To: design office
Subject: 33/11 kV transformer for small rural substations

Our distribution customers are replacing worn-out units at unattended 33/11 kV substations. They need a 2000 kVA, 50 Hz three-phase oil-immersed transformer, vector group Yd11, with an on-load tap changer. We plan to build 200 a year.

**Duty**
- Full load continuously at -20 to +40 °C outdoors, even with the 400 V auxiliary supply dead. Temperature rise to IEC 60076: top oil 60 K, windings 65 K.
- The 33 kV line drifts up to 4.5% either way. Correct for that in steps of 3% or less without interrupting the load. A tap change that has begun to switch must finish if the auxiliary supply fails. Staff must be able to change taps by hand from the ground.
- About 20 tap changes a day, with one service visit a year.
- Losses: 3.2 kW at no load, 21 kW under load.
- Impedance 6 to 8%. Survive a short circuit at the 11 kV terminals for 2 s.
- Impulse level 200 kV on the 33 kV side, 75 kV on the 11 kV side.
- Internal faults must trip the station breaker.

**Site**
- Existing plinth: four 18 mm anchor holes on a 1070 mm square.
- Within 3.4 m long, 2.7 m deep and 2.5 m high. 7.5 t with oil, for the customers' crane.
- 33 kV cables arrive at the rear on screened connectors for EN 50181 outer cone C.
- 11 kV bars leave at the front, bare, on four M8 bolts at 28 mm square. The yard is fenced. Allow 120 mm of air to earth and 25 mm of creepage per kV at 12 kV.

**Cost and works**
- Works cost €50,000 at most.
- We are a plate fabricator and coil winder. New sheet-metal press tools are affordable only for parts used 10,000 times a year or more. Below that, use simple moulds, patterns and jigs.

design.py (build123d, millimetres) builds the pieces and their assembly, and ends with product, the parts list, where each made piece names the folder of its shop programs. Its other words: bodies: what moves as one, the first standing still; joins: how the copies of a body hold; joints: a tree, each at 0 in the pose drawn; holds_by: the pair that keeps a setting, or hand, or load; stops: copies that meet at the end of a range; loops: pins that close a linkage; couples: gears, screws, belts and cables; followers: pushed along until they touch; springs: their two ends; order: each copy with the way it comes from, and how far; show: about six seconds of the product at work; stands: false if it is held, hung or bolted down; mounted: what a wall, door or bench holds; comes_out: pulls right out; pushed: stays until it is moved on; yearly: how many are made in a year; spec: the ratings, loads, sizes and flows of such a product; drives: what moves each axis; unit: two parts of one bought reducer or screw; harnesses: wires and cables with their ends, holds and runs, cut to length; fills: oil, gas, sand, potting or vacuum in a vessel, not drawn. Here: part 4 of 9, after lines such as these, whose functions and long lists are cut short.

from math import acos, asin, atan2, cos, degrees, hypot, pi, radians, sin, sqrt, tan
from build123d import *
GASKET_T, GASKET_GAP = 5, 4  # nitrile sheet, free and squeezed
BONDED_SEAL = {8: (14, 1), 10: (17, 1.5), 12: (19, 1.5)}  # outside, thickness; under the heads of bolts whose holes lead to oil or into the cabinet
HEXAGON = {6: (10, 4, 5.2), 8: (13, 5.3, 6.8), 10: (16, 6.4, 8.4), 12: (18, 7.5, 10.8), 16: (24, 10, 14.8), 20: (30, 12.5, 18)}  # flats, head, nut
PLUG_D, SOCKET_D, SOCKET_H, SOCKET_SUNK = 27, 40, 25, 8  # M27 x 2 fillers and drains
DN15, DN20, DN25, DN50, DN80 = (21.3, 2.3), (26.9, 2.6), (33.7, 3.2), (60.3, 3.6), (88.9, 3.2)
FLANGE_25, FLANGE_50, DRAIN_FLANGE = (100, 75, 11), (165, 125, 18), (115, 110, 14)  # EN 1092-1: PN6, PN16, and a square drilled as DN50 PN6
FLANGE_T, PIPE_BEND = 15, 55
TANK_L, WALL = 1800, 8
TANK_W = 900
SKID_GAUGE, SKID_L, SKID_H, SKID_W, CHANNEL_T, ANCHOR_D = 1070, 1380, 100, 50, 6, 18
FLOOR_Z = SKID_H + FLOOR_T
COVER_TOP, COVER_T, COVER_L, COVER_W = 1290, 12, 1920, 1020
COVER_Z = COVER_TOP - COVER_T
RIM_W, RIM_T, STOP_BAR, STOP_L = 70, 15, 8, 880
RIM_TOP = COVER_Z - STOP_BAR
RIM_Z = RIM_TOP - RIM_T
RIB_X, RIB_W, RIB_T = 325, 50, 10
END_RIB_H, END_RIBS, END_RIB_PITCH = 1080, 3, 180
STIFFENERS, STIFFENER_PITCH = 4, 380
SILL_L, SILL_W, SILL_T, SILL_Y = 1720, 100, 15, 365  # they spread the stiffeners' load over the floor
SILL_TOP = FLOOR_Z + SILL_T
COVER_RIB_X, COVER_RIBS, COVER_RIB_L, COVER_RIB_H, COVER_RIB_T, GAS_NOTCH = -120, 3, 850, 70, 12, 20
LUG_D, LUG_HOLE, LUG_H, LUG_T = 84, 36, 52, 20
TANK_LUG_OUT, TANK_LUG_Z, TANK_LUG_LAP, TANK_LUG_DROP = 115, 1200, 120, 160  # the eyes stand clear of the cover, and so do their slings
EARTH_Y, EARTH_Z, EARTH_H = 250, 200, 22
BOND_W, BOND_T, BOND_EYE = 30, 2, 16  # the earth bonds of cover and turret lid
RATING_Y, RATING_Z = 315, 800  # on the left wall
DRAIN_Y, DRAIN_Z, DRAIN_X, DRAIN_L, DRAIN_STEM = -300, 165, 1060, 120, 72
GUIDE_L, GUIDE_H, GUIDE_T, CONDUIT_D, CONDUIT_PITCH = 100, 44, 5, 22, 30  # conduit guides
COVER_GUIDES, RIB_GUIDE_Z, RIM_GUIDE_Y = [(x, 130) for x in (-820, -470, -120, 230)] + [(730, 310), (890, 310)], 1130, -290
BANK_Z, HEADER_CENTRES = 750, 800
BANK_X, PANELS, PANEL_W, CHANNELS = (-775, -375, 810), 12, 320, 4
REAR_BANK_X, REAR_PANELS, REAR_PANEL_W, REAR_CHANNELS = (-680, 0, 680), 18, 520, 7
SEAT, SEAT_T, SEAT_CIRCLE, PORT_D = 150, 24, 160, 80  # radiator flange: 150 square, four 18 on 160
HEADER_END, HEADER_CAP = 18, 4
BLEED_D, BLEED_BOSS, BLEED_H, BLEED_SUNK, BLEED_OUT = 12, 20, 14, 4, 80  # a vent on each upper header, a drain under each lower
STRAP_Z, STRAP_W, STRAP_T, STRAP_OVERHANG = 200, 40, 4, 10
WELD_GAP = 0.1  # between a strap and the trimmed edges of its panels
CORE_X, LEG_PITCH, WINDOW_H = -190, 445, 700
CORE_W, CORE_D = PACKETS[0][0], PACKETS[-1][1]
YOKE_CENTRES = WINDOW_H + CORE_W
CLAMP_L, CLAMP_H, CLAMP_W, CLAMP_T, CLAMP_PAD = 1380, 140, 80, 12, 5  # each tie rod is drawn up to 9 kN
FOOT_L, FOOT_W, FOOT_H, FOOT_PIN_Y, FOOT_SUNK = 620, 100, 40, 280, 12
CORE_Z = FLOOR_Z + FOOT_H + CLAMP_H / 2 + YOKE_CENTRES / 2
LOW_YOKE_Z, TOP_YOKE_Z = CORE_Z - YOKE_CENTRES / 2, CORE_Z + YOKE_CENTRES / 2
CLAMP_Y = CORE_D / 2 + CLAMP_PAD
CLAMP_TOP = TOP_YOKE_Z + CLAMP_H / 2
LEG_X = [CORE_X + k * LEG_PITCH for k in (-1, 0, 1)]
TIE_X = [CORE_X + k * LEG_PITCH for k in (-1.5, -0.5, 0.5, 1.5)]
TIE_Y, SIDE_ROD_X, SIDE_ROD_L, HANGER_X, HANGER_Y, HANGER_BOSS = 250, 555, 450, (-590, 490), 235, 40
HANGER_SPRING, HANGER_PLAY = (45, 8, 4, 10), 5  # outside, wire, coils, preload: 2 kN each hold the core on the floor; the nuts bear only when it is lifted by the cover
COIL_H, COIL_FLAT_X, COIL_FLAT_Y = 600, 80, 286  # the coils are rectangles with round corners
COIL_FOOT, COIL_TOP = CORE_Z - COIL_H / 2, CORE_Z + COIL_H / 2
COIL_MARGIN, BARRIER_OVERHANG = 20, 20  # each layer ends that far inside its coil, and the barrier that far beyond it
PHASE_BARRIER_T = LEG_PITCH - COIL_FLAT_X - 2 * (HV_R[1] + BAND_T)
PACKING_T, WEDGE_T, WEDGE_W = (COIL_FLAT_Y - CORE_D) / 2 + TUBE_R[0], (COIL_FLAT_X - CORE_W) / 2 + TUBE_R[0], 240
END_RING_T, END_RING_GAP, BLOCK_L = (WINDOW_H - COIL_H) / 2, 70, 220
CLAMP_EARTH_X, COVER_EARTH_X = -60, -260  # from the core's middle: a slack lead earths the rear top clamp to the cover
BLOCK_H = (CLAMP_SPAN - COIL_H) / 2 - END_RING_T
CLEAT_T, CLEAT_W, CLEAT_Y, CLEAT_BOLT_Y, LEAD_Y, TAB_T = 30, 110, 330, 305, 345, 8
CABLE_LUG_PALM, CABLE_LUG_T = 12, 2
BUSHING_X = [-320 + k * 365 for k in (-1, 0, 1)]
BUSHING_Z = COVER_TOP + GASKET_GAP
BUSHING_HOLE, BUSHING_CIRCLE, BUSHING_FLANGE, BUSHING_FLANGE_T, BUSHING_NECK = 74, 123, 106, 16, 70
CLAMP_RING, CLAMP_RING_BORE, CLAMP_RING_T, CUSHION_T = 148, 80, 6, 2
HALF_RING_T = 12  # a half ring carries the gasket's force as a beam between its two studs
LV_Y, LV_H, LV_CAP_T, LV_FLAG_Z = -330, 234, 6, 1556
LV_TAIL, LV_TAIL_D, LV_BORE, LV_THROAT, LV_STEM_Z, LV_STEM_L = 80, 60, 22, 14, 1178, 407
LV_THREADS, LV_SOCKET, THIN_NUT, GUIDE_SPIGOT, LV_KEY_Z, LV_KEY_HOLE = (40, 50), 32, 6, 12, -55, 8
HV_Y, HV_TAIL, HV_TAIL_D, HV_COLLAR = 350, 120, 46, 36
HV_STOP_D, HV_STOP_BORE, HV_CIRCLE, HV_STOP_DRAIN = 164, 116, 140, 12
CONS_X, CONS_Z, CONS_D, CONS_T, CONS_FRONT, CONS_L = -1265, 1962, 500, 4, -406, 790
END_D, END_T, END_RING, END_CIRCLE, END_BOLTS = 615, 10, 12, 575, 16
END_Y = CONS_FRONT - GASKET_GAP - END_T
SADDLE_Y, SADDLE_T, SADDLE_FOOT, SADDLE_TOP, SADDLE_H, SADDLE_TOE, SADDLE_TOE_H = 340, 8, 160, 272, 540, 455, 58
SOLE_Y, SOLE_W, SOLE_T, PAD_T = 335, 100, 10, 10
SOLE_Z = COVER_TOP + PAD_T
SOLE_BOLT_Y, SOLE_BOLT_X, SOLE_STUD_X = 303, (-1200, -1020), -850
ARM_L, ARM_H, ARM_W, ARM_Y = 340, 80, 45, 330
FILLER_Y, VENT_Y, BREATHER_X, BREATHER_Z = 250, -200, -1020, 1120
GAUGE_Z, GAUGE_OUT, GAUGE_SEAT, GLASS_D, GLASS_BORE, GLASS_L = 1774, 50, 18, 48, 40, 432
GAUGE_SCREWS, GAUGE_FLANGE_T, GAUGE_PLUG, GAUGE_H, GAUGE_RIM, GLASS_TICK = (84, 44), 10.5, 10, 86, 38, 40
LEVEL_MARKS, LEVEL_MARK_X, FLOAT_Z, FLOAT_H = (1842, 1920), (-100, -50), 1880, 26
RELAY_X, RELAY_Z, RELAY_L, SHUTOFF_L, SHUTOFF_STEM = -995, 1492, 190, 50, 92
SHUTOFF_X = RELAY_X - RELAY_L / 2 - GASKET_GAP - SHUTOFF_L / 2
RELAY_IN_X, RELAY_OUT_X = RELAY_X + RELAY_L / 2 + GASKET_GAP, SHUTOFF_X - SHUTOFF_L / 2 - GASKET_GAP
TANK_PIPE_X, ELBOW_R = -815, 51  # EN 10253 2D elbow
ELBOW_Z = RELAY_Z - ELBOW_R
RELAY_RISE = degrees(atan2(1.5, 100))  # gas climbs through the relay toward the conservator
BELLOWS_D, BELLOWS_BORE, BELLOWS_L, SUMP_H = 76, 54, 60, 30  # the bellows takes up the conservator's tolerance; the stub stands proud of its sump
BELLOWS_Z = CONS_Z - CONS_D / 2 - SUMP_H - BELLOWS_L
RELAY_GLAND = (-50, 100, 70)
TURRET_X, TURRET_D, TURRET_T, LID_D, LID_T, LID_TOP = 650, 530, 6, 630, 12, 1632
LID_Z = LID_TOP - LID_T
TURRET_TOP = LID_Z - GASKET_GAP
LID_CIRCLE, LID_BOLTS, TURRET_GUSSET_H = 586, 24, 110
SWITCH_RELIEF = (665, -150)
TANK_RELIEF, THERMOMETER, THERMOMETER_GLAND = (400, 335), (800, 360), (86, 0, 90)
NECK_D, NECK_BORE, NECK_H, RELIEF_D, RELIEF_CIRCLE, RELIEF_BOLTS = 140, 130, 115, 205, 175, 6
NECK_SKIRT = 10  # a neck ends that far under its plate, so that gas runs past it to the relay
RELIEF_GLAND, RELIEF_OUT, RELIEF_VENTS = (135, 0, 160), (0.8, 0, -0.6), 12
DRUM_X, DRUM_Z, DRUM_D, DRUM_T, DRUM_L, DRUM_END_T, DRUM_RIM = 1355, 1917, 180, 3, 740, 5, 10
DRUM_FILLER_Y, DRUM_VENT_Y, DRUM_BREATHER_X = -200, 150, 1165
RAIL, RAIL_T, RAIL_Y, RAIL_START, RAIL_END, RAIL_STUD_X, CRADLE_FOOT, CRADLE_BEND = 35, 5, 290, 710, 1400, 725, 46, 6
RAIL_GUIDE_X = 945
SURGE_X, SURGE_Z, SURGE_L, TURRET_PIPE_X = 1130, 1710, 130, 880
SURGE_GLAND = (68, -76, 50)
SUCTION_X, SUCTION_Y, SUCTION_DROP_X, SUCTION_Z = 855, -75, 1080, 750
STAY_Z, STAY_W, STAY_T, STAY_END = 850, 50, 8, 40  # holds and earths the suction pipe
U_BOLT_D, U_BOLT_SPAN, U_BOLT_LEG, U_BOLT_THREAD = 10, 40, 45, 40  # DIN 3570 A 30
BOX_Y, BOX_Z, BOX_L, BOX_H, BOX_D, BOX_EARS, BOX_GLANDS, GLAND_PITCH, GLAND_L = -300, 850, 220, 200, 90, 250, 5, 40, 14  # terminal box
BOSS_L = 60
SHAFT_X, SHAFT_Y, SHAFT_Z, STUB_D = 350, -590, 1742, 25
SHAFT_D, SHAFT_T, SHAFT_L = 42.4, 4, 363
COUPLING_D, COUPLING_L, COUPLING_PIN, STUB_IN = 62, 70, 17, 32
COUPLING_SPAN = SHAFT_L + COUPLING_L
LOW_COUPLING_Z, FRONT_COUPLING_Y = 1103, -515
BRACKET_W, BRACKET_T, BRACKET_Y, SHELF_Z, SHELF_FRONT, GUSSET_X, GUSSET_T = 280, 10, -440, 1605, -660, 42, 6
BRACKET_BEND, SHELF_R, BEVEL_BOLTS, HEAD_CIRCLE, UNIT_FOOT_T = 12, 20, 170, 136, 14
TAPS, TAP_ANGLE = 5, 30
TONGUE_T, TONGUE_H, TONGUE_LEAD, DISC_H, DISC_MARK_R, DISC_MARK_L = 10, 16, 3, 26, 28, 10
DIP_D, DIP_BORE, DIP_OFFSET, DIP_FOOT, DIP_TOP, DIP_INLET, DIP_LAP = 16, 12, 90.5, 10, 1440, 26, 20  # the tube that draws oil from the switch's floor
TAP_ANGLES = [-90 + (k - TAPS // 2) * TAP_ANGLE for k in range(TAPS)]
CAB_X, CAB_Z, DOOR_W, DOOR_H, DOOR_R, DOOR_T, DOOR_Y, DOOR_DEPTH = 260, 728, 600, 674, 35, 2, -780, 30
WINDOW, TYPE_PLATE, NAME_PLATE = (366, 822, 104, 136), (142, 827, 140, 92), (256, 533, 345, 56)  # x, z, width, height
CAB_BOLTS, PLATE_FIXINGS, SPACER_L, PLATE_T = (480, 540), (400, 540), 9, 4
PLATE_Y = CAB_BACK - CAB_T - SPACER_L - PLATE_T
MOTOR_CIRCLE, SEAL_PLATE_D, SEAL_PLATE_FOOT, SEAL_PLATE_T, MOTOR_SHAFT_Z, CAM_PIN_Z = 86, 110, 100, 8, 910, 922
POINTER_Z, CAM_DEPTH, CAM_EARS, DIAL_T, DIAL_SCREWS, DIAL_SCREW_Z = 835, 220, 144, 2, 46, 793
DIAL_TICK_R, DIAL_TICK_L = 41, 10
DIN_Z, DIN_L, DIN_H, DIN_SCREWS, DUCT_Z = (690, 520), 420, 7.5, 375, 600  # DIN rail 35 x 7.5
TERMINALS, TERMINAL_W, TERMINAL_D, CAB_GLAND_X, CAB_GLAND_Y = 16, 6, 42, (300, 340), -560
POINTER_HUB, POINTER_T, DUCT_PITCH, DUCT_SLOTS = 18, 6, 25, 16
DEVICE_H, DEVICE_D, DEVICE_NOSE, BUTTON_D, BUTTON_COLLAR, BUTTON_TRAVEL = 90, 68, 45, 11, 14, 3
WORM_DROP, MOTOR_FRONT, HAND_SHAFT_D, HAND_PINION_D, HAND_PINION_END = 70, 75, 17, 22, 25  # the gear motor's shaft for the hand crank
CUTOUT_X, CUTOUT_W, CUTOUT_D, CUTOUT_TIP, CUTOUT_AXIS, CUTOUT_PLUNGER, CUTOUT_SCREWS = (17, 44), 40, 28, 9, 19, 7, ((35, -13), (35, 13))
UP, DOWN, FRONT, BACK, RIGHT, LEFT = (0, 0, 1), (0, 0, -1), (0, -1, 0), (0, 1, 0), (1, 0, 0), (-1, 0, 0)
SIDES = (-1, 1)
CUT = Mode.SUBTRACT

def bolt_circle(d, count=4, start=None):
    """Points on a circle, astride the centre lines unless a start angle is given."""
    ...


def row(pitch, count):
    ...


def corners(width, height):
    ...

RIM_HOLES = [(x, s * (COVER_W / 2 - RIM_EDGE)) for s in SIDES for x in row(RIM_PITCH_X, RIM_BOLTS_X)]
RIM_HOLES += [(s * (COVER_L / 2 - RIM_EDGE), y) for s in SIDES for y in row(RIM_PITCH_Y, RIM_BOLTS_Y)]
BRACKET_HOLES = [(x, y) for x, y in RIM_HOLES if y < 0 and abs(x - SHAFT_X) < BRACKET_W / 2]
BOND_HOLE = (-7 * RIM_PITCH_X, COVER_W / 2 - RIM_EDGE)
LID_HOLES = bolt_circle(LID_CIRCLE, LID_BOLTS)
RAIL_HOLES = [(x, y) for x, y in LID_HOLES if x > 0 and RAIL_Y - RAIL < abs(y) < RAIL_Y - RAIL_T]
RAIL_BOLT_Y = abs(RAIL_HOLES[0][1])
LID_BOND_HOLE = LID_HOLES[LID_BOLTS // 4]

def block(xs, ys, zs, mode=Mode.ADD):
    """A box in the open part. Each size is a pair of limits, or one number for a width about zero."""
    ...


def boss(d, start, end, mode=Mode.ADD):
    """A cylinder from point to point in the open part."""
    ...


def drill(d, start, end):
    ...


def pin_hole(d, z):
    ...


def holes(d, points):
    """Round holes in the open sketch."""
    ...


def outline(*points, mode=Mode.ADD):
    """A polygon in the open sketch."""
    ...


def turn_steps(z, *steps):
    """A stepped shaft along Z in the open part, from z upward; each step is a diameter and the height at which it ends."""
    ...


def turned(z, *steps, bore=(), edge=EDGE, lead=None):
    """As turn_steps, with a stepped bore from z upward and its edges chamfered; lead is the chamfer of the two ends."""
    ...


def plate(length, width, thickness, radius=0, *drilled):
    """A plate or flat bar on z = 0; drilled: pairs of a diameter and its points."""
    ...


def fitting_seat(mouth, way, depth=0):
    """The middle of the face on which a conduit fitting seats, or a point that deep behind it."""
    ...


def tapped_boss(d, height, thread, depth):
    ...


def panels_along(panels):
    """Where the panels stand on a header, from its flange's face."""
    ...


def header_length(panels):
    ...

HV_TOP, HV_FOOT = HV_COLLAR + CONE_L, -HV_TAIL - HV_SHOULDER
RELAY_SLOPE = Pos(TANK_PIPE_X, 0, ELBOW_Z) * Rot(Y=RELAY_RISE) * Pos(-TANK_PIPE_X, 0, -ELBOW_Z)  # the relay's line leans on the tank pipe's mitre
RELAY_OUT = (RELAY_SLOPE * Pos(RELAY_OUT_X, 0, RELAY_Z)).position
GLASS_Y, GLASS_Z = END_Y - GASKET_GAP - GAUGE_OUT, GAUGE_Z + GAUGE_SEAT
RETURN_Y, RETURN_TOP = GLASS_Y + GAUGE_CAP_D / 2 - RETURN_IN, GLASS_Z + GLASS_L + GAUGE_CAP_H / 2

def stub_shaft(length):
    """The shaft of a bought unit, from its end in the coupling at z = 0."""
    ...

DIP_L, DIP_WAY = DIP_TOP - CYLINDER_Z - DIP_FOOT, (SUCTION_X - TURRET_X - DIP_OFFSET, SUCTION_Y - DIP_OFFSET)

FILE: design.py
def make_gear_motor():
    """Hangs by its flange at z = 0, with the motor toward -x and the hand shaft in front"""
    with BuildPart() as part:
        block(104, (-MOTOR_FRONT, 52), (-115, -25))
        fillet(part.edges(), 8)
        turn_steps(-25, (70, -14), (110, 0))
        with Locations(Plane((-52, -30, -WORM_DROP), z_dir=LEFT).location):
            for d, length in ((90, 20), (80, 225)):
                Cylinder(d / 2, length, align=(Align.CENTER, Align.CENTER, Align.MIN))
        boss(120, (-72, -30, -WORM_DROP), (-262, -30, -WORM_DROP))
        block((-190, -110), (-122, -80), (-108, -32))  # terminal box
        with Locations((0, -MOTOR_FRONT, -WORM_DROP)):
            boss(30, (0, -10, 0), (0, 0, 0))
            drill(HAND_SHAFT_D + 0.1, (0, -10, 0), (0, MOTOR_FRONT, 0))
            drill(HAND_PINION_D + 0.1, (0, MOTOR_FRONT - HAND_PINION_END - 0.05, 0), (0, MOTOR_FRONT, 0))
            for x, z in CUTOUT_SCREWS:
                drill(5, (x, 0, z), (x, 10, z))
        Hole(STUB_D / 2 + 0.05)
        for x, y in bolt_circle(MOTOR_CIRCLE):
            drill(8, (x, y, -14), (x, y, 0))
    return part.part


def make_hand_shaft():
    """Geared to the gear motor's output, whose axis crosses z = 0; turning it throws motor and brake out of gear"""
    with BuildPart() as part:
        turn_steps(STUB_D / 2 + 0.05, (HAND_PINION_D, HAND_PINION_END), (HAND_SHAFT_D, MOTOR_FRONT + 10))
        block(12, 12, (MOTOR_FRONT + 10, MOTOR_FRONT + 35))
    return part.part


def make_crank_cutout():
    """The hand crank's socket pushes its plunger aside, which breaks the control circuit. z is the square's axis"""
    mouth = CUTOUT_X[0]
    with BuildPart() as part:
        block(CUTOUT_X, CUTOUT_W, (0, CUTOUT_D))
        fillet(part.edges().filter_by(Axis.Z), 3)
        with Locations(*CUTOUT_SCREWS):
            Hole(2.75)
        with Locations((mouth, 0, CUTOUT_AXIS)):
            drill(CUTOUT_PLUNGER + 0.2, (0, 0, 0), (6, 0, 0))
            drill(CUTOUT_PLUNGER + 3.2, (6, 0, 0), (6 + 2 * BUTTON_TRAVEL, 0, 0))
    return part.part


def make_cutout_plunger():
    with BuildPart() as part:
        turn_steps(CUTOUT_TIP, (CUTOUT_PLUNGER, CUTOUT_X[0] + 6), (CUTOUT_PLUNGER + 3, CUTOUT_X[0] + 6 + BUTTON_TRAVEL))
        fillet(part.edges().sort_by(Axis.Z)[0], 3)
    return part.part


def make_gear_motor_shaft():
    length = LOW_COUPLING_Z + STUB_IN - MOTOR_SHAFT_Z
    with BuildPart() as part:
        add(stub_shaft(length))
        drill(12.05, (0, 0, length - 25), (0, 0, length))
        pin_hole(4, length - (CAM_PIN_Z - MOTOR_SHAFT_Z))
    return part.part


def make_cam_switch():
    """Geared limit switch and position transmitter; it stands on z = 0, round the pointer's axis"""
    x, z = SHAFT_X - WINDOW[0], PLATE_Y - SHAFT_Y
    with BuildPart() as part:
        add(plate(116, 124, CAM_DEPTH, 10))
        add(plate(CAM_EARS + 20, 60, 5, 6, (5.5, [(u, 0) for u in row(CAM_EARS, 2)])))
        drill(12.1, (x, -20, z), (x, 62, z))
        drill(26.1, (0, 0, z - 20), (0, 0, CAM_DEPTH - 10))
        drill(8.1, (0, 0, z), (0, 0, CAM_DEPTH))
        for u in row(DIAL_SCREWS, 2):
            drill(5, (u, DIAL_SCREW_Z - POINTER_Z, CAM_DEPTH - 10), (u, DIAL_SCREW_Z - POINTER_Z, CAM_DEPTH))
    return part.part


def make_cam_switch_input():
    with BuildPart() as part:
        turn_steps(-20, (12, CAM_PIN_Z + 10 - POINTER_Z))
        pin_hole(4, CAM_PIN_Z - POINTER_Z)
    return part.part


def make_cam_switch_output():
    with BuildPart() as part:
        turn_steps(PLATE_Y - SHAFT_Y - 20, (26, CAM_DEPTH - 10), (8, CAM_DEPTH + 10))
        with Locations((0, 0, PLATE_Y - SHAFT_Y)):
            Torus(WINDOW[0] - SHAFT_X, 6.1, mode=CUT)
    return part.part


def make_dial():
    with BuildPart() as part:
        with BuildSketch():
            with Locations((0, WINDOW[1] - POINTER_Z)):
                RectangleRounded(WINDOW[2] + 20, WINDOW[3] + 20, 5)
            holes(10, [(0, 0)])
            holes(5.5, [(x, DIAL_SCREW_Z - POINTER_Z) for x in row(DIAL_SCREWS, 2)])
        extrude(amount=DIAL_T)
        with Locations((0, 0, DIAL_T)), PolarLocations(DIAL_TICK_R, TAPS, TAP_ANGLES[0] + 180, TAPS * TAP_ANGLE):
            Box(DIAL_TICK_L, 1, 0.6, mode=CUT)
    return part.part


def make_pointer():
    with BuildPart() as part:
        with BuildSketch():
            Circle(POINTER_HUB / 2)
            outline((-5, 0), (5, 0), (1, 34), (-1, 34))
            holes(8.1, [(0, 0)])
        extrude(amount=POINTER_T)
        drill(3, (0, 0, POINTER_T / 2), (0, -POINTER_HUB, POINTER_T / 2))
    return part.part


def make_plate_spacer():
    return tapped_boss(20, SPACER_L, 8, SPACER_L)


PLATE_SCREWS = [(x, z - CAB_Z) for z in (*DIN_Z, DUCT_Z) for x in row(DIN_SCREWS, 2)]
CAM_SCREWS = [(WINDOW[0] - CAB_X + x, POINTER_Z - CAB_Z) for x in row(CAM_EARS, 2)]


def make_mounting_plate():
    return plate(CAB_BOLTS[0] + 50, CAB_BOLTS[1] + 50, PLATE_T, 10, (32, corners(*CAB_BOLTS)), (9, corners(*PLATE_FIXINGS)), (5, PLATE_SCREWS + CAM_SCREWS))


def make_din_rail():
    with BuildPart() as part:
        block(DIN_L, 27, (0, DIN_H))
        block(DIN_L, 35, (DIN_H - 1, DIN_H))
        block(DIN_L, 25, (1, DIN_H), CUT)
        with BuildSketch():
            with GridLocations(25, 0, 16, 1):
                SlotOverall(15, 5.3)
        extrude(amount=1, mode=CUT)
    return part.part


def make_wire_duct():
    with BuildPart() as part:
        block(DIN_L, 40, (0, 40))
        block(DIN_L, 37, (1, 40), CUT)
        with Locations((0, 0, 25)), GridLocations(DUCT_PITCH, 0, DUCT_SLOTS, 1):
            Box(10, 40, 30, mode=CUT)
        with GridLocations(DIN_SCREWS, 0, 2, 1):
            Hole(2.75)
    return part.part


def make_duct_lid():
    with BuildPart() as part:
        block(DIN_L, 42, (-4, 1.5))
        block(DIN_L, 40, (-4, 0), CUT)
    return part.part


DEVICE_W = {"Motor breaker": 45, "Control breaker": 18, "Contactor": 45, "Step relay": 36, "Stop button": 18, "Push button": 18, "Voltage regulator": 108, "Mode switch": 36,
            "Counter": 36, "Terminal": TERMINAL_W, "Thermostat": 36, "Heater": 60}


def rail_device(name, height=DEVICE_H, depth=DEVICE_D):
    """A device on a DIN foot; z = 0 is the front face of the rail's lips."""
    width = DEVICE_W[name]
    with BuildPart() as part:
        block(width - 0.2, height, (-4, depth - 24))
        block(width - 0.2, DEVICE_NOSE, (0, depth))
        block(width, 35.3, (-1.2, 0), CUT)
        block(width, 31, (-4, 0), CUT)
        for x in row(min(width, 15), max(width // 15, 1)):  # terminal screws
            for y in row(height - 20, 2) if height > 70 else ():
                drill(7, (x, y, depth - 28), (x, y, depth - 24))
    return part.part


def make_terminal():
    return rail_device("Terminal", 56, TERMINAL_D)


def make_knob_device(name):
    """A device that is set by a rotary knob."""
    with BuildPart() as part:
        add(rail_device(name))
        turn_steps(DEVICE_D, (26, DEVICE_D + 3))
        block(6, 24, (DEVICE_D, DEVICE_D + 12))
    return part.part


def make_window_device(name):
    """A device with a sunk display or position flag."""
    with BuildPart() as part:
        add(rail_device(name))
        block(DEVICE_W[name] - 24, (0, DEVICE_NOSE / 3), (DEVICE_D - 1.5, DEVICE_D), CUT)
    return part.part


def make_control_breaker():
    with BuildPart() as part:
        add(rail_device("Control breaker"))
        boss(14, (-6, 0, DEVICE_D - 2), (6, 0, DEVICE_D - 2))
        block(12, (1, 5), (DEVICE_D, DEVICE_D + 11))
    return part.part


def make_heater():
    with BuildPart() as part:
        add(rail_device("Heater"))
        with Locations((0, 0, DEVICE_D)), GridLocations(8, 0, 7, 1):  # fins
            Box(5, DEVICE_H, 40, mode=CUT)
    return part.part


BUTTON_SEAT = DEVICE_D - 10


def make_push_button():
    with BuildPart() as part:
        add(rail_device("Push button"))
        drill(BUTTON_D + 0.2, (0, 0, BUTTON_SEAT), (0, 0, DEVICE_D))
        drill(BUTTON_COLLAR + 0.2, (0, 0, BUTTON_SEAT - 2 * BUTTON_TRAVEL), (0, 0, BUTTON_SEAT))
    return part.part


def make_stop_button_cap():
    with BuildPart() as part:
        turned(BUTTON_SEAT - BUTTON_TRAVEL, (BUTTON_COLLAR, BUTTON_SEAT), (BUTTON_D, DEVICE_D + 4 * BUTTON_TRAVEL), (2 * BUTTON_D, DEVICE_D + 7 * BUTTON_TRAVEL))
    return part.part


def make_push_button_cap():
    with BuildPart() as part:
        turned(BUTTON_SEAT - BUTTON_TRAVEL, (BUTTON_COLLAR, BUTTON_SEAT), (BUTTON_D, DEVICE_D + 2 * BUTTON_TRAVEL))
    return part.part


# ================================================================ Where each copy stands
PLACES = {}


def at(x, y, z, way=UP, turn=0):
    """A place whose Z points that way, turned about it. On the level ways the piece's Y points up."""
    across = {UP: RIGHT, DOWN: RIGHT, FRONT: RIGHT, BACK: LEFT, RIGHT: BACK, LEFT: FRONT}[way]
    return Plane((x, y, z), x_dir=across, z_dir=way).location * Rot(0, 0, turn)


def place(piece, *spots):
    """Books copies of a piece, and gives their names."""
    booked = PLACES.setdefault(piece, [])
    booked += spots
    return [f"{piece}-{len(booked) - len(spots) + k + 1}" for k in range(len(spots))]


def spot_of(copy):
    piece, _, number = copy.rpartition("-")
    return PLACES[piece][int(number) - 1]


def on(faces, height=0, points=((0, 0),), way=UP, turn=0):
    """Places at a height over each of the faces, at each of the points."""
    return [face * at(x, y, height, way, turn) for face in faces for x, y in points]


def radial(angle, z):
    """A face on the tap changer's axis that looks outward."""
    return at(TURRET_X, 0, z, turn=angle) * at(0, 0, 0, RIGHT)


def conduit_fittings(faces, mouth, way):
    """Books a fitting in the conduit entry of the unit on each of the faces."""
    return place("Conduit fitting", *[face * Plane(fitting_seat(mouth, way), x_dir=BACK, z_dir=way).location for face in faces])


def sealed_bolts(d, length, faces, height, points=((0, 0),)):
    """Books bonded seals at that height, and bolts on them."""
    return place(f"Bonded seal M{d}", *on(faces, height, points)), place(f"Bolt M{d}x{length}", *on(faces, height + BONDED_SEAL[d][1], points))


def cross_pins(d, length, faces, *heights):
    return place(f"Pin {d}x{length}", *[face * at(0, length / 2, z, FRONT) for face in faces for z in heights])


SUNK = (GASKET_GAP - GASKET_T) / 2  # gaskets are drawn free, half as far into each face as they are squeezed
HALF_TURNS = (Rot(0, 0, 0), Rot(0, 0, 180))
FRONT_REAR = ((-1, FRONT), (1, BACK))
LEFT_RIGHT = ((-1, LEFT), (1, RIGHT))

# ---- Tank
skids = place("Skid", *[half * at((SKID_GAUGE - SKID_W) / 2, 0, SKID_H / 2, FRONT) for half in HALF_TURNS])
tank_floor = place("Tank floor", at(0, 0, SKID_H))
front_wall = place("Front wall", at(0, -TANK_W / 2, FLOOR_Z))
rear_wall = place("Rear wall", at(0, TANK_W / 2, FLOOR_Z, turn=180))
left_wall = place("Left wall", at(WALL - TANK_L / 2, 0, FLOOR_Z, LEFT))
right_wall = place("Right wall", at(TANK_L / 2 - WALL, 0, FLOOR_Z, RIGHT))
front_ribs = place("Rib", at(RIB_X, -TANK_W / 2, FLOOR_Z, RIGHT)) + place("Rib foot", at(-RIB_X, -TANK_W / 2, FLOOR_Z, RIGHT))
front_ribs += place("Rib bar", at(-RIB_X - RIB_T / 2, -(TANK_W + RIB_W) / 2, BANK_Z, RIGHT))
sills = place("Floor sill", *[at(0, s * SILL_Y, FLOOR_Z) for s in SIDES])
front_stiffeners, rear_stiffeners = [place("Wall stiffener", *[half * at(x, WALL - TANK_W / 2, SILL_TOP) for x in row(STIFFENER_PITCH, STIFFENERS)]) for half in HALF_TURNS]
end_ribs = place("End rib", *[at(s * (TANK_L + RIB_W) / 2, y + RIB_T / 2, FLOOR_Z + END_RIB_H / 2, FRONT) for s in SIDES for y in row(END_RIB_PITCH, END_RIBS)])
rib_guide = place("Conduit guide", at(TANK_L / 2 + RIB_W + GUIDE_H / 2, GUIDE_T / 2, RIB_GUIDE_Z, FRONT, 90))
long_rims = place("Long rim bar", *[half * at(0, (RIM_W - COVER_W) / 2, RIM_Z) for half in HALF_TURNS])
short_rims = place("Short rim bar", *[half * at((RIM_W - COVER_L) / 2, 0, RIM_Z, turn=-90) for half in HALF_TURNS])
long_stops = place("Long gasket stop", *[half * at(0, (STOP_BAR - TANK_W) / 2, RIM_TOP) for half in HALF_TURNS])
short_stops = place("Gasket stop", *[half * at((STOP_BAR - TANK_L) / 2, 0, RIM_TOP, turn=90) for half in HALF_TURNS])
rim_guide = place("Conduit guide", at((COVER_L + GUIDE_H) / 2, RIM_GUIDE_Y, RIM_Z + (RIM_T - GUIDE_T) / 2 + GUIDE_T, DOWN, 90))
tank_lugs = place("Tank lug", *[at(x, s * (TANK_W / 2 + TANK_LUG_OUT), TANK_LUG_Z, way) for x in row(TANK_L + LUG_T, 2) for s, way in zip(SIDES, (RIGHT, LEFT))])
locating_pins = place("Locating pin", *[at(CORE_X + s * LEG_PITCH, s * FOOT_PIN_Y, FLOOR_Z) for s in SIDES])

earth_faces = [at(s * TANK_L / 2, s * EARTH_Y, EARTH_Z, way) for s, way in LEFT_RIGHT]
earth_bosses = place("Earth boss", *earth_faces)
earth_bolts = place("Bolt M12x20", *on(earth_faces, EARTH_H))
arms = place("Front arm", at(-(TANK_L + ARM_L) / 2, -ARM_Y, SOLE_Z - ARM_H / 2, RIGHT)) + place("Rear arm", at(-(TANK_L + ARM_L) / 2, ARM_Y, SOLE_Z - ARM_H / 2, LEFT))
rating_plate = place("Rating plate", at(-TANK_L / 2, RATING_Y, RATING_Z, LEFT))
drain_stub = place("Drain stub", at(TANK_L / 2 - WALL, DRAIN_Y, DRAIN_Z, RIGHT))
drain_faces = [at(DRAIN_X + s * DRAIN_L / 2, DRAIN_Y, DRAIN_Z, way) for s, way in LEFT_RIGHT]
drain_flange = place("Drain flange", *on(drain_faces[:1], GASKET_GAP))
drain_blank = place("Drain blank", *on(drain_faces[1:], GASKET_GAP))
drain_gaskets = place("Drain gasket", *on(drain_faces, SUNK))
drain_valve = place("Drain valve", at(DRAIN_X, DRAIN_Y, DRAIN_Z))
drain_plug = place("Drain valve plug", at(DRAIN_X, DRAIN_Y, DRAIN_Z, turn=90))
drain_bolts = place("Bolt M12x35", *on(drain_faces[:1], GASKET_GAP + FLANGE_T, bolt_circle(DRAIN_FLANGE[1])))
blank_bolts = place("Bolt M12x30", *on(drain_faces[1:], GASKET_GAP + 10, bolt_circle(DRAIN_FLANGE[1])))
box_face, box_ears = [at(TANK_L / 2, BOX_Y, BOX_Z, RIGHT)], [(0, y) for y in row(BOX_EARS, 2)]
box_bosses = place("Mounting boss", *on(box_face, 0, box_ears))
terminal_box = place("Terminal box", *on(box_face, BOSS_L))
box_bolts = place("Bolt M12x30", *on(box_face, BOSS_L + 6, box_ears))

# ---- Radiators: each bank's face lies on the tank's wall, midway between its headers
RADIATORS = [(BANK_X, PANELS, PANEL_W, "Header", "Radiator sheet", "Radiator strap"), (REAR_BANK_X, REAR_PANELS, REAR_PANEL_W, "Rear header", "Rear radiator sheet", "Rear radiator strap")]
bank_faces, ports, headers, header_caps, bank_sheets, straps = [], [], [], [], [], []
for half, (bank_xs, count, panel_w, header_name, sheet_name, strap_name) in zip(HALF_TURNS, RADIATORS):
    panels_out = [SEAT_T + z for z in panels_along(count)]
    for bank in on([half], BANK_Z, [(x, -TANK_W / 2) for x in bank_xs], FRONT):
        bank_faces += [bank]
        ports += [bank * turn * at(0, -HEADER_CENTRES / 2, 0, turn=180) for turn in HALF_TURNS]
        headers += place(header_name, *on(ports[-2:], SEAT_T))
        header_caps += place("Header cap", *on(ports[-2:], SEAT_T + header_length(count)))
        bank_sheets += [place(sheet_name, *[bank * at(0, 0, out, way) for out in panels_out for way in (DOWN, UP)])]
        straps += place(strap_name, *[bank * at(s * (panel_w / 2 + WELD_GAP), z, sum(panels_out) / count, way, 90) for s, way in LEFT_RIGHT for z in row(2 * STRAP_Z, 2)])
seat_faces = on(bank_faces, 0, [(0, z) for z in row(HEADER_CENTRES, 2)], turn=180)
seats = place("Radiator valve", *seat_faces)
seat_discs = place("Radiator valve disc", *on(seat_faces, SEAT_T / 2))
seat_studs = place("Stud M16x55", *on(ports, 57, bolt_circle(SEAT_CIRCLE)))
seat_gaskets = place("Radiator gasket", *on(ports, SEAT_T - GASKET_GAP + SUNK))
seat_nuts = place("Nut M16", *on(ports, SEAT_T + FLANGE_T, bolt_circle(SEAT_CIRCLE)))
header_flanges = place("Header flange", *on(ports, SEAT_T))
bleed_faces = on(ports, SEAT_T + BLEED_OUT, [(0, DN80[0] / 2 - BLEED_SUNK)], BACK)
bleed_bosses = place("Bleed boss", *bleed_faces)
bleed_plugs = place("Bleed plug", *on(bleed_faces, BLEED_H))
ties = place("Radiator tie", *on(bank_faces[:1], SEAT_T + header_length(PANELS) + HEADER_CAP, [((BANK_X[1] - BANK_X[0]) / 2, z) for z in row(HEADER_CENTRES, 2)]))

# ---- Cover
cover_face = [at(0, 0, COVER_TOP)]
cover = place("Cover", at(0, 0, COVER_Z))
cover_gasket = place("Cover gasket", at(0, 0, RIM_TOP - 1))
cover_bolts = place("Bolt M12x50", *on(cover_face, 0, [p for p in RIM_HOLES if p not in (*BRACKET_HOLES, BOND_HOLE)]))
bracket_bolts = place("Bolt M12x60", *on(cover_face, BRACKET_T, BRACKET_HOLES))
cover_bond = place("Cover bond", at(*BOND_HOLE, COVER_TOP))
bond_bolt = place("Bolt M12x60", at(*BOND_HOLE, COVER_TOP + BOND_T))
cover_nuts = place("Nut M12", *[at(*p, RIM_Z - BOND_T * (p == BOND_HOLE), DOWN) for p in RIM_HOLES])
hanger_points = [(CORE_X + x, s * HANGER_Y) for s in SIDES for x in HANGER_X]
cover_lugs = place("Lifting lug", *on(cover_face, 0, hanger_points, FRONT))
hanger_bosses = place("Hanger boss", *on(cover_face, -COVER_T, hanger_points, DOWN))
cover_ribs = place("Cover rib", *[at(COVER_RIB_X + x, 0, COVER_Z, RIGHT) for x in row(STIFFENER_PITCH, COVER_RIBS)])
sole_pads = place("Sole pad", *on(cover_face, 0, [(SOLE_STUD_X, s * SOLE_Y) for s in SIDES]))
cover_guides = place("Conduit guide", *on(cover_face, GUIDE_H / 2, COVER_GUIDES, RIGHT))
pocket = place("Thermometer pocket", at(*THERMOMETER, COVER_TOP))
thermometer = place("Thermometer", at(*THERMOMETER, COVER_TOP + SOCKET_H))
thermometer_fitting = conduit_fittings(PLACES["Thermometer"], THERMOMETER_GLAND, RIGHT)
relief_faces = [at(*TANK_RELIEF, COVER_TOP + NECK_H), at(*SWITCH_RELIEF, LID_TOP + NECK_H)]
necks = place("Relief neck", *on(relief_faces, -NECK_H - COVER_T - NECK_SKIRT))
neck_flanges = place("Relief flange", *on(relief_faces, -FLANGE_T))
relief_gaskets = place("Relief gasket", *on(relief_faces, SUNK))
relief_valves = place("Relief valve", *on(relief_faces, GASKET_GAP))
relief_fittings = conduit_fittings(PLACES["Relief valve"], RELIEF_GLAND, RELIEF_OUT)
relief_bolts = place("Bolt M10x35", *on(relief_faces, -FLANGE_T, bolt_circle(RELIEF_CIRCLE, RELIEF_BOLTS), DOWN))

# ---- Bushings
lv_faces, hv_faces = ([at(x, y, BUSHING_Z) for x in BUSHING_X] for y in (LV_Y, HV_Y))
bushing_studs = place("Weld stud M10x45", *on(lv_faces, -GASKET_GAP, bolt_circle(BUSHING_CIRCLE)))
bushing_gaskets = place("Bushing gasket", *on(lv_faces + hv_faces, SUNK - GASKET_GAP))
lv_insulators = place("LV insulator", *lv_faces)
lv_clamps = [place("LV clamp", *on(lv_faces, BUSHING_FLANGE_T + CUSHION_T, turn=turn)) for turn in (180, 0)]
lv_cushions = [place("LV cushion", *on(lv_faces, BUSHING_FLANGE_T, turn=turn)) for turn in (180, 0)]
lv_clamp_nuts = place("Nut M10", *on(lv_faces, BUSHING_FLANGE_T + CUSHION_T + HALF_RING_T, bolt_circle(BUSHING_CIRCLE)))
lv_stems = place("LV stem", *on(lv_faces, LV_STEM_Z - BUSHING_Z))
lv_keys = cross_pins(5, 32, lv_faces, LV_KEY_Z)
lv_seals = place("LV seal", *on(lv_faces, LV_H + SUNK))
lv_caps = place("LV cap", *on(lv_faces, LV_H + GASKET_GAP))
stem_guides = place("Stem guide", *on(lv_faces, -LV_TAIL))
lv_nuts = place("Brass nut M12", *on(lv_faces, LV_H + GASKET_GAP + LV_CAP_T))
lv_tail_nuts = place("Brass nut M12", *on(lv_faces, -LV_TAIL - LV_CAP_T, way=DOWN))
LV_LUG_Z = -LV_TAIL - LV_CAP_T - HEXAGON[12][2] - CABLE_LUG_T
left_lugs, right_lugs = (place("Cable lug 25 M12", *on(lv_faces, LV_LUG_Z, way=way, turn=turn)) for way, turn in ((UP, 90), (DOWN, -90)))
lv_lead_nuts = place("Brass nut M12", *on(lv_faces, LV_LUG_Z - CABLE_LUG_T, way=DOWN))
lv_flags = place("LV flag", *on(lv_faces, LV_FLAG_Z - BUSHING_Z))
lv_lock_nuts = place("Brass thin nut M12", *on(lv_faces, LV_FLAG_Z - THIN_NUT - BUSHING_Z))
hv_insulators = place("HV insulator", *hv_faces)
hv_conductors = place("HV conductor", *hv_faces)
hv_clamps = place("HV clamp", *on(hv_faces, BUSHING_FLANGE_T))
hv_stop_rings = place("HV stop ring", *on(hv_faces, -GASKET_GAP))
hv_clamp_bolts = place("Bolt M10x25", *on(hv_faces, BUSHING_FLANGE_T + CLAMP_RING_T, bolt_circle(HV_CIRCLE)))
hv_lugs = place("Cable lug 16 M12", *on(hv_faces, HV_FOOT, way=DOWN, turn=-90))
hv_lead_nuts = place("Brass nut M12", *on(hv_faces, HV_FOOT - CABLE_LUG_T, way=DOWN))

# ---- Core and coils
yokes = place("Yoke", at(CORE_X, 0, LOW_YOKE_Z, FRONT), at(CORE_X, 0, TOP_YOKE_Z, FRONT, 180))
outer_legs = place("Outer leg", at(LEG_X[0], 0, CORE_Z, FRONT), at(LEG_X[2], 0, CORE_Z, BACK))
legs = outer_legs[:1] + place("Centre leg", at(CORE_X, 0, CORE_Z, FRONT)) + outer_legs[1:]
yoke_faces = [[at(CORE_X, s * CLAMP_Y, z, way) for s, way in FRONT_REAR] for z in (LOW_YOKE_Z, TOP_YOKE_Z)]
side_points = [(x, 0) for x in row(2 * SIDE_ROD_X, 2)]
clamp_pads = [place("Clamp pad", *on(faces, -CLAMP_PAD)) for faces in yoke_faces]
side_rods = [place("Stud M20x450", *on(faces[:1], SIDE_ROD_L / 2 - CLAMP_Y, side_points)) for faces in yoke_faces]
side_nuts = [place("Nut M20", *on(faces, CLAMP_T, side_points)) for faces in yoke_faces]
bottom_clamps = place("Bottom clamp", at(CORE_X, -CLAMP_Y, LOW_YOKE_Z, RIGHT, 180), at(CORE_X, CLAMP_Y, LOW_YOKE_Z, LEFT, 180))
top_clamps = place("Top clamp", *[at(CORE_X, s * CLAMP_Y, TOP_YOKE_Z, way) for s, way in LEFT_RIGHT])
feet = place("Core foot", *[at(x, 0, FLOOR_Z) for x in LEG_X])
foot_bolts = place("Bolt M12x55", *[at(x, s * HANGER_Y, FLOOR_Z + FOOT_SUNK, DOWN) for s in SIDES for x in LEG_X])
foot_nuts = place("Nut M12", *[at(x, s * HANGER_Y, FLOOR_Z + FOOT_H + CLAMP_T) for s in SIDES for x in LEG_X])
clamp_face, tie_points = [at(0, 0, CLAMP_TOP)], [(x, s * TIE_Y) for s in SIDES for x in TIE_X]
tie_rods = place("Stud M16x930", *on(clamp_face, 19, tie_points))
tie_sleeves = place("Tie rod sleeve", *on(clamp_face, -YOKE_CENTRES, tie_points))
tie_nuts = place("Nut M16", *on(clamp_face, 0, tie_points))
tie_low_nuts = place("Nut M16", *on(clamp_face, -YOKE_CENTRES - CLAMP_T, tie_points, DOWN))
hangers = place("Stud M20x160", *on(cover_face, -COVER_T - 1, hanger_points))
hanger_springs = place("Hanger spring", *on(clamp_face, 0, hanger_points))
hanger_nuts = place("Lock nut M20", *on(clamp_face, -CLAMP_T - HANGER_PLAY, hanger_points, DOWN))
earth_strap = place("Core earth strap", at(CORE_X, 0, CLAMP_TOP))
frame_earth_faces = [at(CORE_X + CLAMP_EARTH_X, HANGER_Y, CLAMP_TOP, UP, 90), at(CORE_X + COVER_EARTH_X, HANGER_Y, COVER_Z, DOWN, -90)]
frame_bosses = place("Earth boss", *frame_earth_faces)
frame_lugs = place("Cable lug 25 M12", *on(frame_earth_faces, EARTH_H))
frame_bolts = place("Bolt M12x20", *on(frame_earth_faces, EARTH_H + CABLE_LUG_T))
coil_faces = [at(x, 0, COIL_FOOT) for x in LEG_X]
block_points = [(0, y) for y in row(2 * CLAMP_Y + CLAMP_W, 2)]
low_blocks = place("Coil block", *on(coil_faces, -END_RING_T - BLOCK_H, block_points))
top_blocks = place("Coil block", *on(coil_faces, COIL_H + END_RING_T, block_points))
low_rings = place("End ring", *[face * half for face in on(coil_faces, way=DOWN) for half in HALF_TURNS])
top_rings = place("End ring", *[face * half for face in on(coil_faces, COIL_H) for half in HALF_TURNS])
core_tubes = place("Core tube", *coil_faces)
packings = place("Coil packing", *on(coil_faces, 0, [(0, y) for y in row(CORE_D + PACKING_T, 2)]))
wedges = place("Coil wedge", *[at(x + s * CORE_W / 2, 0, CORE_Z, way) for x in LEG_X for s, way in LEFT_RIGHT])
lv_windings = place("LV winding", *coil_faces)
barriers = place("Main barrier", *on(coil_faces, -BARRIER_OVERHANG))
hv_windings = place("HV winding", *coil_faces)
coil_bands = place("Coil band", *coil_faces)
core_mats, lv_mats, hv_mats = (place(f"{duct} duct mat", *coil_faces) for duct in ("Core", "LV", "HV"))
inner_mats, outer_mats = place("Inner gap mat", *coil_faces), place("Outer gap mat", *coil_faces)
phase_barriers = place("Phase barrier", *[at(x - PHASE_BARRIER_T / 2, 0, CORE_Z, RIGHT) for x in TIE_X[1:3]])
tab_faces = [at(x + CLEAT_T / 2, -CLEAT_BOLT_Y, z, RIGHT) for z in (LOW_YOKE_Z, TOP_YOKE_Z) for x in TIE_X[1:]]
tabs = place("Cleat tab", *tab_faces)
cleats = place("Lead cleat", *[at(x - CLEAT_T / 2, -CLEAT_Y, CORE_Z, RIGHT) for x in TIE_X[1:]])
cleat_bolts = place("Bolt M12x50", *on(tab_faces, -CLEAT_T, way=DOWN))
cleat_nuts = place("Nut M12", *on(tab_faces, TAB_T))

# ---- Conservator
end_face, end_points = [at(CONS_X, CONS_FRONT, CONS_Z, FRONT)], bolt_circle(END_CIRCLE, END_BOLTS, 0)
cons_shell = place("Conservator shell", *on(end_face, -CONS_L))
cons_back = place("Conservator back", *on(end_face, -CONS_L, way=DOWN))
cons_flange = place("Conservator flange", *on(end_face, -END_RING))
cons_gasket = place("Conservator gasket", *on(end_face, SUNK))
cons_cover = place("Conservator cover", *on(end_face, GASKET_GAP))
cons_bolts = place("Bolt M10x25", *on(end_face, GASKET_GAP + END_T, end_points))
saddles = place("Saddle", *[at(CONS_X, s * SADDLE_Y, SOLE_Z + SOLE_T, FRONT) for s in SIDES])
soles = place("Saddle sole", at(CONS_X, -SOLE_Y, SOLE_Z + SOLE_T / 2), at(CONS_X, SOLE_Y, SOLE_Z + SOLE_T / 2, DOWN))
sole_faces, sole_points = [at(0, s * SOLE_BOLT_Y, SOLE_Z) for s in SIDES], [(x, 0) for x in SOLE_BOLT_X]
sole_studs = place("Weld stud M12x25", *on(sole_faces, 0, [(SOLE_STUD_X, 0)]))
sole_stud_nuts = place("Nut M12", *on(sole_faces, SOLE_T, [(SOLE_STUD_X, 0)]))
sole_bolts = place("Bolt M12x30", *on(sole_faces, SOLE_T, sole_points))
sole_nuts = place("Nut M12", *on(sole_faces, -CHANNEL_T, sole_points, DOWN))
socket_faces = [at(x, y, z + s * (d / 2 - SOCKET_SUNK), way) for x, y, z, d in ((CONS_X, FILLER_Y, CONS_Z, CONS_D), (DRUM_X, DRUM_FILLER_Y, DRUM_Z, DRUM_D)) for s, way in ((1, UP), (-1, DOWN))]
sockets = place("Plug socket", *socket_faces)
plugs = place("Plug", *on(socket_faces[:3], SOCKET_H))
drum_cock = place("Drum cock", *on(socket_faces[3:], SOCKET_H, way=DOWN))
breather_faces = [at(BREATHER_X, VENT_Y, BREATHER_Z), at(DRUM_BREATHER_X, DRUM_VENT_Y, BREATHER_Z)]
breather_pipe = place("Breather pipe", breather_faces[0])
drum_breather_pipe = place("Drum breather pipe", breather_faces[1])
breathers = place("Breather", *breather_faces)
cons_stub = place("Conservator stub", at(CONS_X, 0, BELLOWS_Z + BELLOWS_L))
bellows = place("Bellows", at(CONS_X, 0, BELLOWS_Z))
bellows_rings = place("Bellows ring", at(CONS_X, 0, BELLOWS_Z + BELLOWS_L), at(CONS_X, 0, BELLOWS_Z, DOWN))
cons_pipe = place("Conservator pipe", at(*RELAY_OUT))
tank_pipe = place("Tank pipe", at(TANK_PIPE_X, 0, COVER_Z))
pipe_elbow = place("Pipe elbow", RELAY_SLOPE * at(TANK_PIPE_X - ELBOW_R, 0, ELBOW_Z, FRONT))
UPHILL, DOWNHILL = (tuple(Vector(way).rotate(Axis.Y, RELAY_RISE)) for way in (LEFT, RIGHT))
relay_faces = [RELAY_SLOPE * at(x, 0, RELAY_Z, way) for x, way in ((RELAY_OUT_X, LEFT), (RELAY_IN_X, RIGHT))]
relay_stub = place("Relay stub", relay_faces[1])
relay_flanges = place("Relay flange", *relay_faces)
relay_gaskets = place("Relay gasket", *[RELAY_SLOPE * at(x + SUNK, 0, RELAY_Z, RIGHT) for x in (RELAY_OUT_X, SHUTOFF_X + SHUTOFF_L / 2, RELAY_X + RELAY_L / 2)])
gas_relay = place("Gas relay", RELAY_SLOPE * at(RELAY_X, 0, RELAY_Z))
relay_fitting = conduit_fittings(PLACES["Gas relay"], RELAY_GLAND, DOWN)
shutoff_face = RELAY_SLOPE * at(SHUTOFF_X, 0, RELAY_Z, FRONT)
shutoff_valve = place("Shutoff valve", shutoff_face)
shutoff_disc = place("Shutoff valve disc", shutoff_face)
relay_long_bolts = place("Bolt M16x90", *on(relay_faces[:1], FLANGE_T, bolt_circle(FLANGE_50[1]), turn=30))
relay_bolts = place("Bolt M16x35", *on(relay_faces[1:], FLANGE_T, bolt_circle(FLANGE_50[1]), turn=30))
gauge_face = [at(CONS_X, END_Y, GAUGE_Z, FRONT)]
gauge_gasket = place("Gauge gasket", *on(gauge_face, SUNK))
gauge_foot = place("Gauge foot", *on(gauge_face, GASKET_GAP))
gauge_seals, gauge_bolts = sealed_bolts(8, 25, gauge_face, GASKET_GAP + GAUGE_FLANGE_T, corners(*GAUGE_SCREWS))
gauge_drain_seal, gauge_drain = sealed_bolts(12, 20, gauge_face, GASKET_GAP + GAUGE_H)
gauge_glass = place("Gauge glass", at(CONS_X, GLASS_Y, GLASS_Z))
gauge_screen = place("Gauge screen", at(CONS_X, GLASS_Y, GAUGE_Z + GAUGE_RIM))
gauge_cap = place("Gauge cap", at(CONS_X, GLASS_Y, GLASS_Z + GLASS_L))
gauge_return = place("Gauge return", at(CONS_X, RETURN_Y, RETURN_TOP, BACK, -90))
gauge_float = place("Float", at(CONS_X, GLASS_Y, FLOAT_Z))

# ---- Turret and small conservator
lid_face = [at(TURRET_X, 0, LID_TOP)]
turret = place("Turret", at(TURRET_X, 0, COVER_TOP))
turret_flange = place("Turret flange", at(TURRET_X, 0, TURRET_TOP - FLANGE_T))
turret_gusset = place("Turret gusset", at(TURRET_X + TURRET_D / 2, 0, TURRET_TOP - FLANGE_T, FRONT))
turret_gasket = place("Turret gasket", at(TURRET_X, 0, TURRET_TOP + SUNK))
lid = place("Turret lid", at(TURRET_X, 0, LID_Z))
window_socket = place("Plug socket", at(TURRET_X, DISC_MARK_R, LID_Z))
lid_window = place("Sight glass", at(TURRET_X, DISC_MARK_R, LID_Z + SOCKET_H))
lid_bond = place("Lid bond", *on(lid_face, 0, [LID_BOND_HOLE], turn=180 / LID_BOLTS))
lid_bolts = place("Bolt M10x45", *[lid_face[0] * Pos(*p, RAIL_T * (p in RAIL_HOLES) + BOND_T * (p == LID_BOND_HOLE)) for p in LID_HOLES])
lid_nuts = place("Nut M10", *[at(TURRET_X + p[0], p[1], TURRET_TOP - FLANGE_T - BOND_T * (p == LID_BOND_HOLE), DOWN) for p in LID_HOLES])
rails = place("Front rail", at(RAIL_START, -RAIL_Y, LID_TOP)) + place("Rear rail", at(RAIL_START, RAIL_Y, LID_TOP))
rail_guide = place("Conduit guide", at(RAIL_GUIDE_X, RAIL - RAIL_Y + GUIDE_H / 2, LID_TOP + GUIDE_T, DOWN))
rail_studs = place("Weld stud M10x25", *[at(RAIL_STUD_X, s * RAIL_BOLT_Y, LID_TOP) for s in SIDES])
rail_nuts = place("Nut M10", *[at(RAIL_STUD_X, s * RAIL_BOLT_Y, LID_TOP + RAIL_T) for s in SIDES])
cradles = place("Drum cradle", *[at(DRUM_X, s * (RAIL_Y - (RAIL + RAIL_T) / 2), LID_TOP + RAIL_T, turn=90) for s in SIDES])
drum = place("Drum shell", at(DRUM_X, DRUM_L / 2, DRUM_Z, FRONT))
drum_faces = [at(DRUM_X, s * (DRUM_L / 2 - DRUM_RIM - DRUM_END_T), DRUM_Z, way) for s, way in FRONT_REAR]
drum_ends = place("Drum end", drum_faces[0]) + place("Drum back", drum_faces[1])
sight_socket = place("Plug socket", drum_faces[1])
sight_glass = place("Sight glass", *on(drum_faces[1:], SOCKET_H))
surge_faces = [at(SURGE_X + s * SURGE_L / 2, 0, SURGE_Z, way) for s, way in LEFT_RIGHT]
turret_pipe = place("Turret pipe", at(SURGE_X - SURGE_L / 2 - GASKET_GAP, 0, SURGE_Z))
drum_pipe = place("Drum pipe", at(SURGE_X + SURGE_L / 2 + GASKET_GAP, 0, SURGE_Z))
surge_relay = place("Surge relay", at(SURGE_X, 0, SURGE_Z))
surge_fitting = conduit_fittings(PLACES["Surge relay"], SURGE_GLAND, DOWN)
surge_gaskets = place("Surge gasket", *on(surge_faces, SUNK))
surge_flanges = place("Surge flange", *on(surge_faces, GASKET_GAP))
surge_bolts = place("Bolt M10x35", *on(surge_faces, GASKET_GAP + FLANGE_T, bolt_circle(FLANGE_25[1]), turn=30))
suction_pipe = place("Suction pipe", at(SUCTION_X, SUCTION_Y, LID_Z))
suction_cock = place("Suction cock", at(SUCTION_DROP_X, SUCTION_Y, SUCTION_Z))
stay_face = [at(SUCTION_DROP_X, SUCTION_Y + DN20[0] / 2, STAY_Z, FRONT)]
pipe_stay = place("Pipe stay", *stay_face)
u_bolt = place("U bolt", *on(stay_face, DN20[0] - (U_BOLT_SPAN - U_BOLT_D) / 2, way=DOWN))
u_bolt_nuts = place("Nut M10", *on(stay_face, -STAY_T, [(x, 0) for x in row(U_BOLT_SPAN, 2)], DOWN))
dip_pipe = place("Dip pipe", at(TURRET_X + DIP_OFFSET, DIP_OFFSET, DIP_TOP - DIP_LAP, turn=degrees(atan2(*DIP_WAY[::-1]))))
dip_funnel = place("Dip funnel", *PLACES["Dip pipe"])

# ---- Drive shafts: the vertical one first, each from its first coupling
shaft_faces = [at(SHAFT_X, SHAFT_Y, LOW_COUPLING_Z), at(SHAFT_X, FRONT_COUPLING_Y, SHAFT_Z, BACK)]
first_couplings = place("Coupling", *shaft_faces)
last_couplings = place("Coupling", *on(shaft_faces, COUPLING_SPAN, way=DOWN))
drive_shafts = place("Drive shaft", *on(shaft_faces, COUPLING_L / 2, turn=90))
stub_pins = [cross_pins(8, 60, [face], COUPLING_PIN, COUPLING_SPAN - COUPLING_PIN) for face in shaft_faces]
tube_pins = [cross_pins(8, 60, [face], COUPLING_L - COUPLING_PIN, SHAFT_L + COUPLING_PIN) for face in on(shaft_faces, turn=90)]
motor_shaft = place("Gear motor shaft", *on(shaft_faces[:1], STUB_IN, way=DOWN))
bevel_input = place("Bevel input", *on(shaft_faces[:1], COUPLING_SPAN - STUB_IN))
bevel_output = place("Bevel output", *on(shaft_faces[1:], STUB_IN, way=DOWN))
head_worm = place("Head gear worm", *on(shaft_faces[1:], COUPLING_SPAN - STUB_IN))
bracket = place("Gearbox bracket", at(SHAFT_X, SHAFT_Y, COVER_TOP))
gussets = place("Bracket gusset", *[at(SHAFT_X + s * GUSSET_X, BRACKET_Y, SHELF_Z - BRACKET_T, RIGHT) for s in SIDES])
bevel_gearbox = place("Bevel gearbox", at(SHAFT_X, SHAFT_Y, SHAFT_Z))
bevel_seal = place("Shaft seal", at(SHAFT_X, SHAFT_Y - 87, SHAFT_Z, FRONT))
bevel_bolts = place("Bolt M12x40", *[at(SHAFT_X + x, SHAFT_Y, SHELF_Z + UNIT_FOOT_T, turn=30) for x in row(BEVEL_BOLTS, 2)])
bevel_nuts = place("Nut M12", *[at(SHAFT_X + x, SHAFT_Y, SHELF_Z - BRACKET_T, DOWN) for x in row(BEVEL_BOLTS, 2)])
